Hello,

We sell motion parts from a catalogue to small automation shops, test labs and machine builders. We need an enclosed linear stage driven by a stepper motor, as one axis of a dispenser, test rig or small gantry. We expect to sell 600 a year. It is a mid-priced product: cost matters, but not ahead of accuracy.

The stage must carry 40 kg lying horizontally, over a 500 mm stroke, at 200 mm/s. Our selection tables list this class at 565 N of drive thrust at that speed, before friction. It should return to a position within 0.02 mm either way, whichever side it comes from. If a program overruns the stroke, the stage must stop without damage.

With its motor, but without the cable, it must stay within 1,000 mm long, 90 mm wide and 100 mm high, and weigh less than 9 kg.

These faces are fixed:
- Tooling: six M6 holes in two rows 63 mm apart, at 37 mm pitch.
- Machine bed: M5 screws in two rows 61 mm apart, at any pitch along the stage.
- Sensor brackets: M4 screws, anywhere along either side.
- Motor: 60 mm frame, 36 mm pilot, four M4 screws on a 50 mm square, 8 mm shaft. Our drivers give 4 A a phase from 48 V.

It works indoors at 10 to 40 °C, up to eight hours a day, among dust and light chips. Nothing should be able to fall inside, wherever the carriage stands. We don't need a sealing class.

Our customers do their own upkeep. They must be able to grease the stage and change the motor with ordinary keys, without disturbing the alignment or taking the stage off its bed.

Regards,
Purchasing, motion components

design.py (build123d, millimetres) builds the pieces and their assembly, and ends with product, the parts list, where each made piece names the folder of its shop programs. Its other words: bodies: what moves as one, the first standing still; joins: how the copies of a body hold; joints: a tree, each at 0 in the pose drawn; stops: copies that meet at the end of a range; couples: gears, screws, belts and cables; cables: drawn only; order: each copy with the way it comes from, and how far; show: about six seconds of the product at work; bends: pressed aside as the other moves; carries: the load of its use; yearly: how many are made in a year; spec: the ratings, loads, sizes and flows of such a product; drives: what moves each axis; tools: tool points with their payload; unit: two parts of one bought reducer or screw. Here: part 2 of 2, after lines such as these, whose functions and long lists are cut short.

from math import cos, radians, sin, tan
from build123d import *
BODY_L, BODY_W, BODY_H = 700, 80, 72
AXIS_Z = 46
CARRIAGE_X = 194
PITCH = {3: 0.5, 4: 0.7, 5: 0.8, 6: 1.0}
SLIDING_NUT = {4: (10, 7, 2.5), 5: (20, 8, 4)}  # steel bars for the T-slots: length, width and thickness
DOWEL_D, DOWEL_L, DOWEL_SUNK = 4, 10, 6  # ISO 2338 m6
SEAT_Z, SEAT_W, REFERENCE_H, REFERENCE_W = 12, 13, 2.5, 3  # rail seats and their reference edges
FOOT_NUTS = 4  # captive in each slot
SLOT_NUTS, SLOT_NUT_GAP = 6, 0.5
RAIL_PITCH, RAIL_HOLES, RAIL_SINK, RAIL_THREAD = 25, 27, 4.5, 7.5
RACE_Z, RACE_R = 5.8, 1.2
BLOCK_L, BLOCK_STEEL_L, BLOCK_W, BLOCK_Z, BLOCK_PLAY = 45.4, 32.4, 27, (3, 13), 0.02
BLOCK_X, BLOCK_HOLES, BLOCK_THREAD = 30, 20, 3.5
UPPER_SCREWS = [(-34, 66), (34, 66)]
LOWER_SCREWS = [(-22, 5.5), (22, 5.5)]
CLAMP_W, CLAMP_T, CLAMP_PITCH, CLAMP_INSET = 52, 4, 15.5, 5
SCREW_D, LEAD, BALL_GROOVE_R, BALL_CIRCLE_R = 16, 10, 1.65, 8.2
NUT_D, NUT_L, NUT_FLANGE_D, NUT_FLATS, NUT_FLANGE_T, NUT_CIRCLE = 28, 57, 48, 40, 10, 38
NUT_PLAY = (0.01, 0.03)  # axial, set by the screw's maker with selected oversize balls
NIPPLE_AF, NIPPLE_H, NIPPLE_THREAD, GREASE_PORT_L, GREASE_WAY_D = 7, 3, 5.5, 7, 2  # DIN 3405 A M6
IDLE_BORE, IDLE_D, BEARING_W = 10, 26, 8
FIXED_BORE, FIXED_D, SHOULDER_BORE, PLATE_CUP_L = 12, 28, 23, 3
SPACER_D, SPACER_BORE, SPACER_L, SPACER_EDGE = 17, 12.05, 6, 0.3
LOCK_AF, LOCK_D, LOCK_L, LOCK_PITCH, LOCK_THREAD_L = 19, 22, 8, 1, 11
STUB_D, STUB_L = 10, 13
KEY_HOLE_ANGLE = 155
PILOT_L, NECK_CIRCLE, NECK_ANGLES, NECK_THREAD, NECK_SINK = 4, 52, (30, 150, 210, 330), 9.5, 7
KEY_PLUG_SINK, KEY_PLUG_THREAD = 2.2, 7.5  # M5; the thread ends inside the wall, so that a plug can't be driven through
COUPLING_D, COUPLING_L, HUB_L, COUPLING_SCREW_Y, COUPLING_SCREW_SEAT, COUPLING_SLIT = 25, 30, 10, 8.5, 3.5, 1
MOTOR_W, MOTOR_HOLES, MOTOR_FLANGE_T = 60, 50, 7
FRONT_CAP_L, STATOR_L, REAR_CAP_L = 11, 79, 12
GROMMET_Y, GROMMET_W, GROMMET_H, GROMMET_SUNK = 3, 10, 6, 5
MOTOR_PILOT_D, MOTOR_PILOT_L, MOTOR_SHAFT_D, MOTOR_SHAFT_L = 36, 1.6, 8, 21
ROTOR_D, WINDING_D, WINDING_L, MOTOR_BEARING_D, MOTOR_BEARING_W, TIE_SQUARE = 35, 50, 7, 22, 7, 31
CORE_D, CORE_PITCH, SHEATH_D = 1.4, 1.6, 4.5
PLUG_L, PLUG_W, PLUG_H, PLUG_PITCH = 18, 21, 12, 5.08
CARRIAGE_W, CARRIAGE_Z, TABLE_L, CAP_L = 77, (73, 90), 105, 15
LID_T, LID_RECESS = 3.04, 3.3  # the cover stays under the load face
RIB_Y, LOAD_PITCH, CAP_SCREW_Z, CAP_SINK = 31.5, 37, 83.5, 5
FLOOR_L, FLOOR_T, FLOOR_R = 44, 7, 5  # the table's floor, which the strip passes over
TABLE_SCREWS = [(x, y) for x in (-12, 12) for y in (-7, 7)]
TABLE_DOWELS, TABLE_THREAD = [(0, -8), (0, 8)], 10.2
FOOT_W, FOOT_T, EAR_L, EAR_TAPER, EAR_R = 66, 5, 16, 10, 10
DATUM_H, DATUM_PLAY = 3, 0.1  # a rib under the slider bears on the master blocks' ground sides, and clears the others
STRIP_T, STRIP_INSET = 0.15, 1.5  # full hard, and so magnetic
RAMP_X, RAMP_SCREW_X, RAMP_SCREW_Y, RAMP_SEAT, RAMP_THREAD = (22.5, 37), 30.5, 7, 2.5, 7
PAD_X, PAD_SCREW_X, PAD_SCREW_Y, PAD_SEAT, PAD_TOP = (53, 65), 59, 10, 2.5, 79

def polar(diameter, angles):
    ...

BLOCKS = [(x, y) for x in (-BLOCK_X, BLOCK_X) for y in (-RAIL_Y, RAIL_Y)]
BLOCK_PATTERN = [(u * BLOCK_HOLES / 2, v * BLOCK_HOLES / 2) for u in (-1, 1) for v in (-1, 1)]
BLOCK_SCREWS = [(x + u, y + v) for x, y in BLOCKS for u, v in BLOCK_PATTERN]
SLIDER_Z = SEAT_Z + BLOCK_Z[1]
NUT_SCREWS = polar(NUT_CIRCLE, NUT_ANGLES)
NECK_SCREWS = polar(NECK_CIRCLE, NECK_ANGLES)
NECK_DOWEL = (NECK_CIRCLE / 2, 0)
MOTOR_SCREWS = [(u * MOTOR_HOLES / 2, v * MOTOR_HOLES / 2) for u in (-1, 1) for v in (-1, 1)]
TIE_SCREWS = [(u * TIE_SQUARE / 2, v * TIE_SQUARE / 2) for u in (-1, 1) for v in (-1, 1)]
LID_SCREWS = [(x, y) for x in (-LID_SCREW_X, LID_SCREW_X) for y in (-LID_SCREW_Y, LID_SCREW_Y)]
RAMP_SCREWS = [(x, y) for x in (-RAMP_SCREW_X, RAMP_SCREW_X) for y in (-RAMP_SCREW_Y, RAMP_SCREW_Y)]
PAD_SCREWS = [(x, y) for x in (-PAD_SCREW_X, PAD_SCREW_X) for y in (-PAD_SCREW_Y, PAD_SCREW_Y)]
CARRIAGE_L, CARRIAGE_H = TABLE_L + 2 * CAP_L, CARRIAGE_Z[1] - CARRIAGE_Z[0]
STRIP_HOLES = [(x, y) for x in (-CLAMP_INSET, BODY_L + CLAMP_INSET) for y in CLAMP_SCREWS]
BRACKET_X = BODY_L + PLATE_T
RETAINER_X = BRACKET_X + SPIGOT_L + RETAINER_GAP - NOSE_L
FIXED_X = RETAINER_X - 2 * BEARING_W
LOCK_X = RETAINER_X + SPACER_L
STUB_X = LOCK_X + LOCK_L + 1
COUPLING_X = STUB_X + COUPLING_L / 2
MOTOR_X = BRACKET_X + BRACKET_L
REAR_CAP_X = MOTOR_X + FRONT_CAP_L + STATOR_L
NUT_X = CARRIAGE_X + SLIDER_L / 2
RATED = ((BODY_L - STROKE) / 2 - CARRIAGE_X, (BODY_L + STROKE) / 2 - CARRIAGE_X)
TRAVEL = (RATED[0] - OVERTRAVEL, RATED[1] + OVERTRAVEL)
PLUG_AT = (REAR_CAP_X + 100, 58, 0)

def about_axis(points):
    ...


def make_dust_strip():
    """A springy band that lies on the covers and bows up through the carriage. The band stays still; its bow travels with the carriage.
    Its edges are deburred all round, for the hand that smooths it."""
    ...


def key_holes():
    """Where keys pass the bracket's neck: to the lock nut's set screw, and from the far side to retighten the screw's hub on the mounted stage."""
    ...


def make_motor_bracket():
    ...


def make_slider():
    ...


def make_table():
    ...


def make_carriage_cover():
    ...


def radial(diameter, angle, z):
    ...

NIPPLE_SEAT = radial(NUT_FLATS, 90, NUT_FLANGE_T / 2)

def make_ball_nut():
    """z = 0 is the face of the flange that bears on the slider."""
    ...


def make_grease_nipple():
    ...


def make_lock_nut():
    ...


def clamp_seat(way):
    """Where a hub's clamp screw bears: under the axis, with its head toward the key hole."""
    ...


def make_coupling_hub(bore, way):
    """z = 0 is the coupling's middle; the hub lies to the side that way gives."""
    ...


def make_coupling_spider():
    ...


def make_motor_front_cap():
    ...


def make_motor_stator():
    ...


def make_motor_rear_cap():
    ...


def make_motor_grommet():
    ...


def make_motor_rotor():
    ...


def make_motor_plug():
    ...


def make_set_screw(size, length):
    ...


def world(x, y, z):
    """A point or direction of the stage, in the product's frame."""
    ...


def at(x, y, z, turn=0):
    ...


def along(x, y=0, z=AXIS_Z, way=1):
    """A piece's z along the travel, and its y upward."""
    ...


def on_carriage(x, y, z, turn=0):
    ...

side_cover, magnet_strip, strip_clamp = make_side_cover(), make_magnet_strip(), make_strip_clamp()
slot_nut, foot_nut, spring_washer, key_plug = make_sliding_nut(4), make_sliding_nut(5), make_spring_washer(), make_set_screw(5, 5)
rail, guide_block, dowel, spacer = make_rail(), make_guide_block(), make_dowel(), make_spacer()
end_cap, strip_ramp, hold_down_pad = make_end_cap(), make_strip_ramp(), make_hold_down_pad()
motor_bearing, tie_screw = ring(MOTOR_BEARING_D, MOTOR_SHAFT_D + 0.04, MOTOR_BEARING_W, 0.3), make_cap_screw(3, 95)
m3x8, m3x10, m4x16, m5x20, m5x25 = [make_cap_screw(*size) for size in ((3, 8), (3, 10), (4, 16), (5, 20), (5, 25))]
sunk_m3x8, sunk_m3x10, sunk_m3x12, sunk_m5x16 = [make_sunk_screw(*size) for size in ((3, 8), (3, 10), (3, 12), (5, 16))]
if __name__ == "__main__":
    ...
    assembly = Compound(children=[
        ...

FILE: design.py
        *[along(x) * spacer for x in (FIXED_X - SPACER_L, RETAINER_X)],  # Spacer
        along(LOCK_X) * make_lock_nut(),  # Lock nut-1
        along(LOCK_X) * Location(radial(FIXED_BORE + 8, KEY_HOLE_ANGLE, LOCK_L / 2)) * make_set_screw(3, 4),  # Lock nut set screw-1
        along(BRACKET_X) * make_motor_bracket(),  # Motor bracket-1
        *[along(BRACKET_X) * Location(hole.offset(-KEY_PLUG_SINK)) * key_plug for hole in key_holes()],  # Key hole plug
        along(BRACKET_X - DOWEL_SUNK, NECK_DOWEL[0]) * dowel,  # Bracket dowel-1
        *[along(BODY_L + NECK_SINK, y, z, -1) * m4x16 for y, z in about_axis(NECK_SCREWS)],  # Bracket screw
        along(COUPLING_X) * make_coupling_hub(STUB_D, -1),  # Coupling screw hub-1
        along(COUPLING_X) * make_coupling_spider(),  # Coupling spider-1
        along(COUPLING_X) * make_coupling_hub(MOTOR_SHAFT_D, 1),  # Coupling motor hub-1
        *[along(COUPLING_X) * Location(clamp_seat(way)) * m3x10 for way in (-1, 1)],  # Coupling clamp screw
        along(MOTOR_X) * make_motor_front_cap(),  # Motor front cap-1
        along(MOTOR_X + FRONT_CAP_L) * make_motor_stator(),  # Motor stator-1
        along(REAR_CAP_X) * make_motor_rear_cap(),  # Motor rear cap-1
        along(REAR_CAP_X) * make_motor_grommet(),  # Motor grommet-1
        along(MOTOR_X) * make_motor_rotor(),  # Motor rotor-1
        *[along(x) * motor_bearing for x in (MOTOR_X + FRONT_CAP_L - 2 - MOTOR_BEARING_W, REAR_CAP_X + 2)],  # Motor bearing
        *[along(REAR_CAP_X + REAR_CAP_L - 3, y, z) * tie_screw for y, z in about_axis(TIE_SCREWS)],  # Motor tie screw
        *[along(MOTOR_X + MOTOR_FLANGE_T, y, z) * m4x16 for y, z in about_axis(MOTOR_SCREWS)],  # Motor screw
        at(*PLUG_AT) * make_motor_plug(),  # Motor plug-1
        at(0, 0, BODY_H) * make_dust_strip(),  # Dust strip-1
        *[at(x, 0, BODY_H + STRIP_T, turn) * strip_clamp for x, turn in ((0, 180), (BODY_L, 0))],  # Strip clamp
        *[at(x, y, BODY_H + STRIP_T + CLAMP_T) * sunk_m3x10 for x, y in STRIP_HOLES],  # Strip clamp screw
        *[on_carriage(x, y, SEAT_Z) * guide_block for x, y in BLOCKS],  # Guide block
        on_carriage(0, 0, 0) * make_slider(),  # Slider-1
        *[on_carriage(x, y, SLIDER_Z + FOOT_T) * m3x8 for x, y in BLOCK_SCREWS],  # Block screw
        along(NUT_X) * make_ball_nut(),  # Ball nut-1
        along(NUT_X) * Location(NIPPLE_SEAT) * make_grease_nipple(),  # Grease nipple-1
        *[along(NUT_X + NUT_FLANGE_T, y, z) * m5x20 for y, z in about_axis(NUT_SCREWS)],  # Nut screw
        *[on_carriage(x, y, CARRIAGE_Z[0] - DOWEL_SUNK) * dowel for x, y in TABLE_DOWELS],  # Table dowel
        on_carriage(0, 0, CARRIAGE_Z[0]) * make_table(),  # Table-1
        *[on_carriage(x, y, CARRIAGE_Z[0] + FLOOR_T) * sunk_m5x16 for x, y in TABLE_SCREWS],  # Table screw
        *[on_carriage(0, 0, CARRIAGE_Z[0], turn) * strip_ramp for turn in (180, 0)],  # Strip ramp
        *[on_carriage(x, y, CARRIAGE_Z[0] + RAMP_SEAT) * m3x8 for x, y in RAMP_SCREWS],  # Ramp screw
        *[on_carriage(way * TABLE_L / 2, 0, CARRIAGE_Z[0], 90 - 90 * way) * end_cap for way in (-1, 1)],  # End cap
        *[on_carriage(0, 0, PAD_TOP, turn) * hold_down_pad for turn in (180, 0)],  # Hold-down pad
        *[on_carriage(x, y, PAD_TOP - PAD_SEAT) * Rot(180, 0, 0) * m3x8 for x, y in PAD_SCREWS],  # Pad screw
        *[along(CARRIAGE_X + way * (CARRIAGE_L / 2 - CAP_SINK), y, CAP_SCREW_Z, way) * m4x16 for way in (-1, 1) for y in (-RIB_Y, RIB_Y)],  # End cap screw
        on_carriage(0, 0, CARRIAGE_Z[1] - LID_RECESS) * make_carriage_cover(),  # Carriage cover-1
        *[on_carriage(x, y, CARRIAGE_Z[1] - LID_RECESS + LID_T) * sunk_m3x8 for x, y in LID_SCREWS],  # Cover screw
    ])


def copies(name, last, first=1):
    return [f"{name}-{i}" for i in range(first, last + 1)]


def made(folder, material, finish, **more):
    return {"folder": folder, "material": material, "finish": finish, **more}


def bought(name, finish="steel", material="steel", **more):
    return {"bought": name, "finish": finish, "material": material, **more}


def fastener(name):
    return {"bought": name, "finish": "stainless steel"}


def thread(size, start, end, male=False, pitch=None):
    return {"male": male, "d": size, "pitch": pitch or PITCH[size], "from": list(start), "to": list(end)}


def step(put, way, travel):
    return {"put": [put] if isinstance(put, str) else put, "from": world(*way), "travel": travel}


def moves(put, *path):
    return {"put": [put], "path": [world(*move) for move in path]}


def plate_screws(way, numbers):
    """An end plate's screws, each with its spring washer captive under the head."""
    plate, first = ("Idle", 0) if way == IDLE_END else ("Drive", len(LOWER_SCREWS + UPPER_SCREWS))
    return [entry for i in numbers for entry in (
        {"group": f"{plate} screw {i}", "steps": [{"put": [f"{plate} plate screw-{i}"]}, step(f"Spring washer-{first + i}", [-v for v in way], 30)]},
        step(f"@{plate} screw {i}", way, 30))]


def cable(diameter, finish, way):
    """Through points and directions measured from the motor's rear cap."""
    return {"d": diameter, "finish": finish, "through": [["frame", world(REAR_CAP_X + x, y, z), world(*heading)] for (x, y, z), heading in way]}


def core(i, colour):
    """One motor lead: from the winding through the grommet and the sheath, and into its pole of the plug."""
    top, row, (shift, lift) = AXIS_Z + MOTOR_W / 2, i - 1.5, polar(2.2, [225 - 90 * i])[0]
    y = GROMMET_Y + row * CORE_PITCH
    start = [((CORE_D / 2, y, top - 11), (1, 0, 1)), ((WINDING_L / 2, y, top - GROMMET_SUNK), (0, 0, 1)), ((WINDING_L / 2, y, top + 1), (0, 0, 1)), ((10, y, top + 7), (1, 0, 0))]
    sheathed = [((x + lift, y + shift, z + lift / 2), heading) for (x, y, z), heading in SHEATH]
    pole = ((PLUG_AT[0] - REAR_CAP_X + 3, PLUG_AT[1] + row * PLUG_PITCH, PLUG_H / 3), (1, 0, 0))
    return cable(CORE_D, f"{colour} plastic", [*start, *sheathed, pole])


SHEATH = [((19, GROMMET_Y, 66), (0, 0, -1)), ((19, GROMMET_Y, 42), (0, 0, -1)), ((35, 2, 26), (1, 0, 0)), ((51, 3, 43), (0, 0.15, 1)), ((51, 15, 66), (0, 1, 1)),
          ((51, 43, 75), (0, 1, 0)), ((51, 60, 58), (0, 0, -1)), ((54, 55, 25), (0.2, 0, -1)), ((PLUG_AT[0] - REAR_CAP_X - 20, PLUG_AT[1], SHEATH_D / 2), (1, 0, 0))]
TOP, BELOW, IDLE_END, MOTOR_END, FAR_SIDE = [0, 0, 1], [0, 0, -1], [-1, 0, 0], [1, 0, 0], [0, 1, 0]
ALUMINIUM, EXTRUDED, BLACK, SILVER = "aluminium 6061-T6", "aluminium 6063-T6", "black anodised", "anodised aluminium"
MOTOR = "NEMA 24 hybrid stepper motor 60 x 102, 1.8 deg, 4 A, 3 N m"
BALL_SCREW = "rolled ball screw SFU1610 C7 with nut and machined ends, oversize balls for axial play {} to {}".format(*NUT_PLAY)
COUPLING = "jaw coupling D25 L30, 5 N m"
FIXED_BEARING = "angular contact ball bearing 7001 AC, 12 x 28 x 8, sealed, matched DB"
MOTOR_PARTS = ["Motor front cap-1", "Motor stator-1", "Motor rear cap-1", "Motor grommet-1", "Motor rotor-1", *copies("Motor bearing", 2), *copies("Motor tie screw", 4)]
COUPLING_PARTS = ["Coupling screw hub-1", "Coupling spider-1", "Coupling motor hub-1"]
THRUST_PER_NM = 565  # newtons, at 10 mm lead and 90% efficiency
RUNNING_NM, PULL_OUT_NM = 1, 2.4  # at 1200 rpm and near rest; the motor holds 3

product = {
    "name": "Enclosed ball-screw linear stage with inline stepper motor, 500 mm stroke",
    "yearly": 600,
    "pieces": {
        "Base": made("base", EXTRUDED, SILVER),
        "Side cover": made("side_cover", EXTRUDED, SILVER),
        "Idle plate": made("idle_plate", ALUMINIUM, BLACK),
        "Drive plate": made("drive_plate", ALUMINIUM, BLACK),
        "Motor bracket": made("motor_bracket", ALUMINIUM, BLACK),
        "Bearing holder": made("bearing_holder", ALUMINIUM, "aluminium"),
        "Bearing retainer": made("bearing_retainer", "steel C45", "blackened steel"),
        "Spacer": made("spacer", "steel C45", "blackened steel"),
        "Buffer": made("buffer", "rubber NBR", "black rubber"),
        "Idle buffer": made("idle_buffer", "rubber NBR", "black rubber"),
        "Slider": made("slider", ALUMINIUM, "aluminium"),
        "Table": made("table", ALUMINIUM, BLACK),
        "End cap": made("end_cap", ALUMINIUM, BLACK),
        "Carriage cover": made("carriage_cover", "aluminium 5052-H32", BLACK),
        "Strip ramp": made("strip_ramp", "acetal (POM)", "white plastic"),
        "Hold-down pad": made("hold_down_pad", "acetal (POM)", "black plastic"),
        "Dust strip": made("dust_strip", "stainless spring steel 301", "stainless steel", flexible=True),
        "Strip clamp": made("strip_clamp", ALUMINIUM, BLACK),
        "Magnet strip": bought("flexible ferrite magnet strip 3 x 1.5, self-adhesive", "dark grey plastic", "bonded ferrite", grams=11),
        "Rail": bought("MGN12 linear guide rail, class H, 670 long", grams=425),
        "Guide block": bought("MGN12H linear guide block, class H", grams=54, threads=[thread(3, (u, v, BLOCK_Z[1]), (u, v, BLOCK_Z[1] - BLOCK_THREAD)) for u, v in BLOCK_PATTERN]),
        "Ball screw": bought(BALL_SCREW, grams=1020, threads=[thread(FIXED_BORE, (0, 0, STUB_X), (0, 0, STUB_X - LOCK_THREAD_L), True, LOCK_PITCH)]),
        "Ball nut": bought(BALL_SCREW, grams=230, threads=[thread(6, NIPPLE_SEAT.origin, NIPPLE_SEAT.offset(-GREASE_PORT_L).origin)]),
        "Grease nipple": bought("flush grease nipple DIN 3405 A M6", "brass", "brass", grams=2, threads=[thread(6, (0, 0, 0), (0, 0, -NIPPLE_THREAD), True)]),
        "Fixed bearing outer ring": bought(FIXED_BEARING, grams=14),
        "Fixed bearing inner ring": bought(FIXED_BEARING, grams=7),
        "Idle bearing outer ring": {"bought": "BEARING 6000"},  # the sealed kind, 2RS
        "Idle bearing inner ring": {"bought": "BEARING 6000"},
        "Circlip": bought("circlip DIN 471 10 x 1", "blackened steel", "spring steel", grams=0.4, flexible=True),
        "Lock nut": bought("bearing lock nut RN12, M12 x 1", "blackened steel", grams=14, threads=[
            thread(FIXED_BORE, (0, 0, 0), (0, 0, LOCK_L), pitch=LOCK_PITCH),
            thread(3, radial(LOCK_D, KEY_HOLE_ANGLE, LOCK_L / 2).origin, radial(FIXED_BORE, KEY_HOLE_ANGLE, LOCK_L / 2).origin)]),
        **{name: bought(f"clamping hub, bore {bore}, of a {COUPLING}", "aluminium", "aluminium", grams=13, threads=[
            thread(3, *[clamp_seat(way).offset(-COUPLING_SCREW_SEAT - depth).origin for depth in (COUPLING_SLIT / 2, 8)])])
           for name, bore, way in (("Coupling screw hub", STUB_D, -1), ("Coupling motor hub", MOTOR_SHAFT_D, 1))},
        "Coupling spider": bought(f"spider, 98 Shore A, of a {COUPLING}", "red plastic", "TPU", grams=3),
        "Motor front cap": bought(MOTOR, "aluminium", "aluminium", grams=80),
        "Motor stator": bought(MOTOR, "black paint", grams=740),
        "Motor rear cap": bought(MOTOR, "aluminium", "aluminium", grams=80),
        "Motor grommet": bought(MOTOR, "black plastic", "PA6", grams=1),
        "Motor rotor": bought(MOTOR, grams=400),
        "Motor bearing": bought(MOTOR, grams=12),
        "Motor tie screw": bought(MOTOR, grams=5),
        "Motor plug": bought("pluggable screw terminal, 4 poles, 5.08 pitch, 300 V 12 A", "green plastic", "PA6", grams=7),
        **{name: bought("sliding T-slot nut M{}, {} x {} x {}".format(size, *SLIDING_NUT[size]), "zinc steel", threads=[thread(size, (0, 0, 0), (0, 0, SLIDING_NUT[size][2]))])
           for name, size in (("Slot nut", 4), ("Foot nut", 5))},
        "Spring washer": bought("spring washer DIN 7980 5, captive on its screw", "stainless steel", "stainless steel"),
        # Screws go in with thread locker, and those on acetal only snug, at 0.15 N m
        "Lock nut set screw": {"bought": "ISO4026 M3x4"},
        "Key hole plug": fastener("ISO4026 M5x5"),
        **{name: {"bought": "ISO2338 4x10"} for name in ("Plate dowel", "Cover dowel", "Bracket dowel", "Table dowel")},
        **{name: fastener("ISO4762 M3x8") for name in ("Block screw", "Ramp screw", "Pad screw")},
        **{name: fastener("ISO4762 M3x10") for name in ("Rail screw", "Retainer screw", "Coupling clamp screw")},
        **{name: fastener("ISO4762 M4x16") for name in ("Bracket screw", "Motor screw", "End cap screw")},
        **{name: fastener("ISO4762 M5x20") for name in ("Idle plate screw", "Nut screw")},
        "Drive plate screw": fastener("ISO4762 M5x25"),
        "Cover screw": fastener("ISO10642 M3x8"),
        "Strip clamp screw": fastener("ISO10642 M3x10"),
        "Holder screw": fastener("ISO10642 M3x12"),
        "Table screw": fastener("ISO10642 M5x16"),
    },
    "bodies": {
        "frame": ["Base-1"],
        "carriage": ["Slider-1", "Table-1", "Carriage cover-1", "Ball nut-1", "Grease nipple-1", *copies("Guide block", 4), *copies("Block screw", 16), *copies("Nut screw", 6),
                     *copies("Table dowel", 2), *copies("Table screw", 4), *copies("Strip ramp", 2), *copies("Ramp screw", 4), *copies("End cap", 2), *copies("Hold-down pad", 2),
                     *copies("Pad screw", 4), *copies("End cap screw", 4), *copies("Cover screw", 4)],
        "screw": ["Ball screw-1", "Idle bearing inner ring-1", "Circlip-1", *copies("Fixed bearing inner ring", 2), *copies("Spacer", 2), "Lock nut-1", "Lock nut set screw-1",
                  *COUPLING_PARTS, *copies("Coupling clamp screw", 2), "Motor rotor-1"],
    },
    "joins": [
        *[[pin, "Base-1", "press"] for pin in copies("Plate dowel", 4)],
        *[[pin, f"Side cover-{i}", "press"] for i in (1, 2) for pin in copies("Cover dowel", 2 * i, 2 * i - 1)],
        *[[pin, "Slider-1", "press"] for pin in copies("Table dowel", 2)],
        ["Bracket dowel-1", "Drive plate-1", "press"],
        ["Idle buffer-1", "Bearing holder-1", "glue"],
        ["Buffer-1", "Drive plate-1", "glue"],
        ["Idle bearing inner ring-1", "Ball screw-1", "press"],
        ["Circlip-1", "Ball screw-1", "snap"],
        ["Coupling screw hub-1", "Ball screw-1", "clamp"],
        ["Coupling motor hub-1", "Motor rotor-1", "clamp"],
        *[[f"Magnet strip-{i}", f"Side cover-{i}", "glue"] for i in (1, 2)],
        *[[tape, "Dust strip-1", "magnet"] for tape in copies("Magnet strip", 2)],
        # The nuts are free to slide along their slots, between the end plates, until the user's screws take them
        *[[nut, "Base-1", "rests"] for nut in copies("Slot nut", 2 * SLOT_NUTS) + copies("Foot nut", 2 * FOOT_NUTS)],
    ],
    "joints": [
        {"name": "travel", "type": "slide", "on": "frame", "moves": "carriage", "at": world(CARRIAGE_X, 0, SEAT_Z + RACE_Z), "axis": world(*MOTOR_END), "range": list(TRAVEL)},
        {"name": "screw", "type": "hinge", "on": "frame", "moves": "screw", "at": world(FIXED_X + BEARING_W, 0, AXIS_Z), "axis": world(*MOTOR_END)},
    ],
    "stops": [{"joint": "travel", "at": TRAVEL[0], "between": ["Slider-1", "Idle buffer-1"]}, {"joint": "travel", "at": TRAVEL[1], "between": ["Ball nut-1", "Buffer-1"]}],
    "couples": [{"follows": "screw", "drive": "travel", "ratio": -360 / LEAD, "between": ["Ball screw-1", "Ball nut-1"], "unit": True}],
    "bends": [["Dust strip-1", other] for other in (*copies("Strip ramp", 2), *copies("Hold-down pad", 2))],
    "drives": [{"joint": "travel", "by": ["Motor stator-1", "Motor rotor-1"], "rated": RUNNING_NM * THRUST_PER_NM, "peak": round(PULL_OUT_NM * THRUST_PER_NM), "speed": 200, "brake": False}],
    "tools": [{"on": "Table-1", "at": world(CARRIAGE_X, 0, CARRIAGE_Z[1]), "payload_kg": 40}],
    "carries": [{"on": ["Table-1"], "newtons": 400}],
    # Supply: one rail, 48 V 4.2 A, feeds a 4 A microstep driver in the user's cabinet, where the stop button cuts it.
    # Motor: phase A on red and green, phase B on yellow and blue, 0.5 mm2 each, in one sheath to the driver's 12 A plug.
    # The stage runs open loop: it has no brake, encoder, sensor or fan, and no wire inside its body.
    "cables": [*[core(i, colour) for i, colour in enumerate(("red", "green", "blue", "yellow"))], cable(SHEATH_D, "black rubber", SHEATH)],
    "order": [
        {"put": ["Base-1"]},
        step(copies("Plate dowel", 2), IDLE_END, 15),
        step(copies("Plate dowel", 4, 3), MOTOR_END, 15),
        step(copies("Foot nut", 2 * FOOT_NUTS), IDLE_END, BODY_L),
        step(copies("Slot nut", 2 * SLOT_NUTS), MOTOR_END, 70),
        step(copies("Rail", 2), TOP, 50),
        step(copies("Rail screw", 2 * RAIL_HOLES), TOP, 50),
        step(copies("Guide block", 4, 3), IDLE_END, 270),
        step(copies("Guide block", 2), IDLE_END, 210),
        # The slider is set down, pushed across until its rib bears on the master blocks, and screwed so
        moves("Slider-1", (0, DATUM_PLAY / 2, 0), (0, 0, 40)),
        step(copies("Block screw", 16), TOP, 60),
        {"group": "fixed bearing", "steps": [
            {"put": ["Drive plate-1"]},
            step("Buffer-1", IDLE_END, 10),
            step("Bracket dowel-1", MOTOR_END, 20),
            step(["Fixed bearing outer ring-1", "Fixed bearing inner ring-1"], MOTOR_END, 25),
            step(["Fixed bearing outer ring-2", "Fixed bearing inner ring-2"], MOTOR_END, 25),
            step("Bearing retainer-1", MOTOR_END, 15),
            step(copies("Retainer screw", 4), MOTOR_END, 20)]},
        {"group": "drive", "steps": [
            {"put": ["Ball screw-1", "Ball nut-1"]},
            step("Grease nipple-1", TOP, 15),
            step("Spacer-1", MOTOR_END, 60),
            step("@fixed bearing", MOTOR_END, 85),
            step("Spacer-2", MOTOR_END, 40),
            step("Lock nut-1", MOTOR_END, 30),
            step("Coupling screw hub-1", MOTOR_END, 20),
            step("Coupling clamp screw-1", FAR_SIDE, 20),
            step("Coupling spider-1", MOTOR_END, 15),
            step("Motor bracket-1", MOTOR_END, 50),
            step(copies("Bracket screw", 4), IDLE_END, 45),
            step("Lock nut set screw-1", [0, *polar(2, [KEY_HOLE_ANGLE])[0]], 35),
            step("Key hole plug-1", [0, *polar(2, [KEY_HOLE_ANGLE])[0]], 20),
            step("Key hole plug-2", FAR_SIDE, 20)]},
        step("@drive", MOTOR_END, BODY_L + 20),
        *plate_screws(MOTOR_END, (1, 2)),
        step(copies("Nut screw", 6), MOTOR_END, 30),
        step(["Idle bearing outer ring-1", "Idle bearing inner ring-1"], IDLE_END, 20),
        step("Circlip-1", IDLE_END, 15),
        *[entry for i in (1, 2) for entry in (
            {"group": f"cover {i}", "steps": [
                {"put": [f"Side cover-{i}"]},
                step(f"Cover dowel-{2 * i - 1}", IDLE_END, 15),
                step(f"Cover dowel-{2 * i}", MOTOR_END, 15),
                step(f"Magnet strip-{i}", TOP, 10)]},
            step(f"@cover {i}", IDLE_END, BODY_L + DOWEL_L))],
        *plate_screws(MOTOR_END, (3, 4)),
        {"group": "idle end", "steps": [
            {"put": ["Idle plate-1"]},
            step("Bearing holder-1", MOTOR_END, 15),
            step(copies("Holder screw", 4), IDLE_END, 20),
            step("Idle buffer-1", MOTOR_END, 10)]},
        step("@idle end", IDLE_END, 45),
        *plate_screws(IDLE_END, (1, 2, 3, 4)),
        # The motor's hub is clamped against a spacing gauge, and its jaws plug into the spider as the motor goes on
        {"group": "motor", "steps": [{"put": MOTOR_PARTS}, step("Coupling motor hub-1", IDLE_END, 25), step("Coupling clamp screw-2", FAR_SIDE, 20)]},
        step("@motor", MOTOR_END, 35),
        step(copies("Motor screw", 4), MOTOR_END, 120),
        step(copies("Table dowel", 2), TOP, 15),
        step("Table-1", TOP, 20),
        step(copies("Table screw", 4), TOP, 30),
        step(copies("Strip ramp", 2), TOP, 25),
        step(copies("Ramp screw", 4), TOP, 30),
        step("Dust strip-1", TOP, 30),
        # The second clamp is tightened once the end caps are on and the strip is smoothed flat
        step(copies("Strip clamp", 2), TOP, 15),
        step(copies("Strip clamp screw", 6), TOP, 20),
        *[entry for i in (1, 2) for entry in (
            {"group": f"cap {i}", "steps": [{"put": [f"End cap-{i}"]}, step(f"Hold-down pad-{i}", BELOW, 15), step(copies("Pad screw", 2 * i, 2 * i - 1), BELOW, 20)]},
            step(f"@cap {i}", TOP, 30),
            step(copies("End cap screw", 2 * i, 2 * i - 1), IDLE_END if i == 1 else MOTOR_END, 25))],
        step("Carriage cover-1", TOP, 15),
        step(copies("Cover screw", 4), TOP, 15),
        step("Motor plug-1", TOP, 20),
    ],
    "show": [
        {"move": {"travel": RATED[1]}, "seconds": 2.2},
        {"move": {"travel": RATED[0]}, "seconds": 2.7},
        {"move": {"travel": 0}, "seconds": 0.8},
    ],
    "spec": {
        "grams": 7350,
        "size": [None, None, CARRIAGE_Z[1]],
        "volts": 48,
        "mates": [["Motor bracket-1", f"holes {MOTOR_HOLES}"], ["Table-1", "M6"]],
        "loads": [{"on": "Table-1", "newtons": 400, "way": [0, 0, -1]}, {"on": "Table-1", "newtons": RUNNING_NM * THRUST_PER_NM, "way": world(*IDLE_END)}],
    },
}
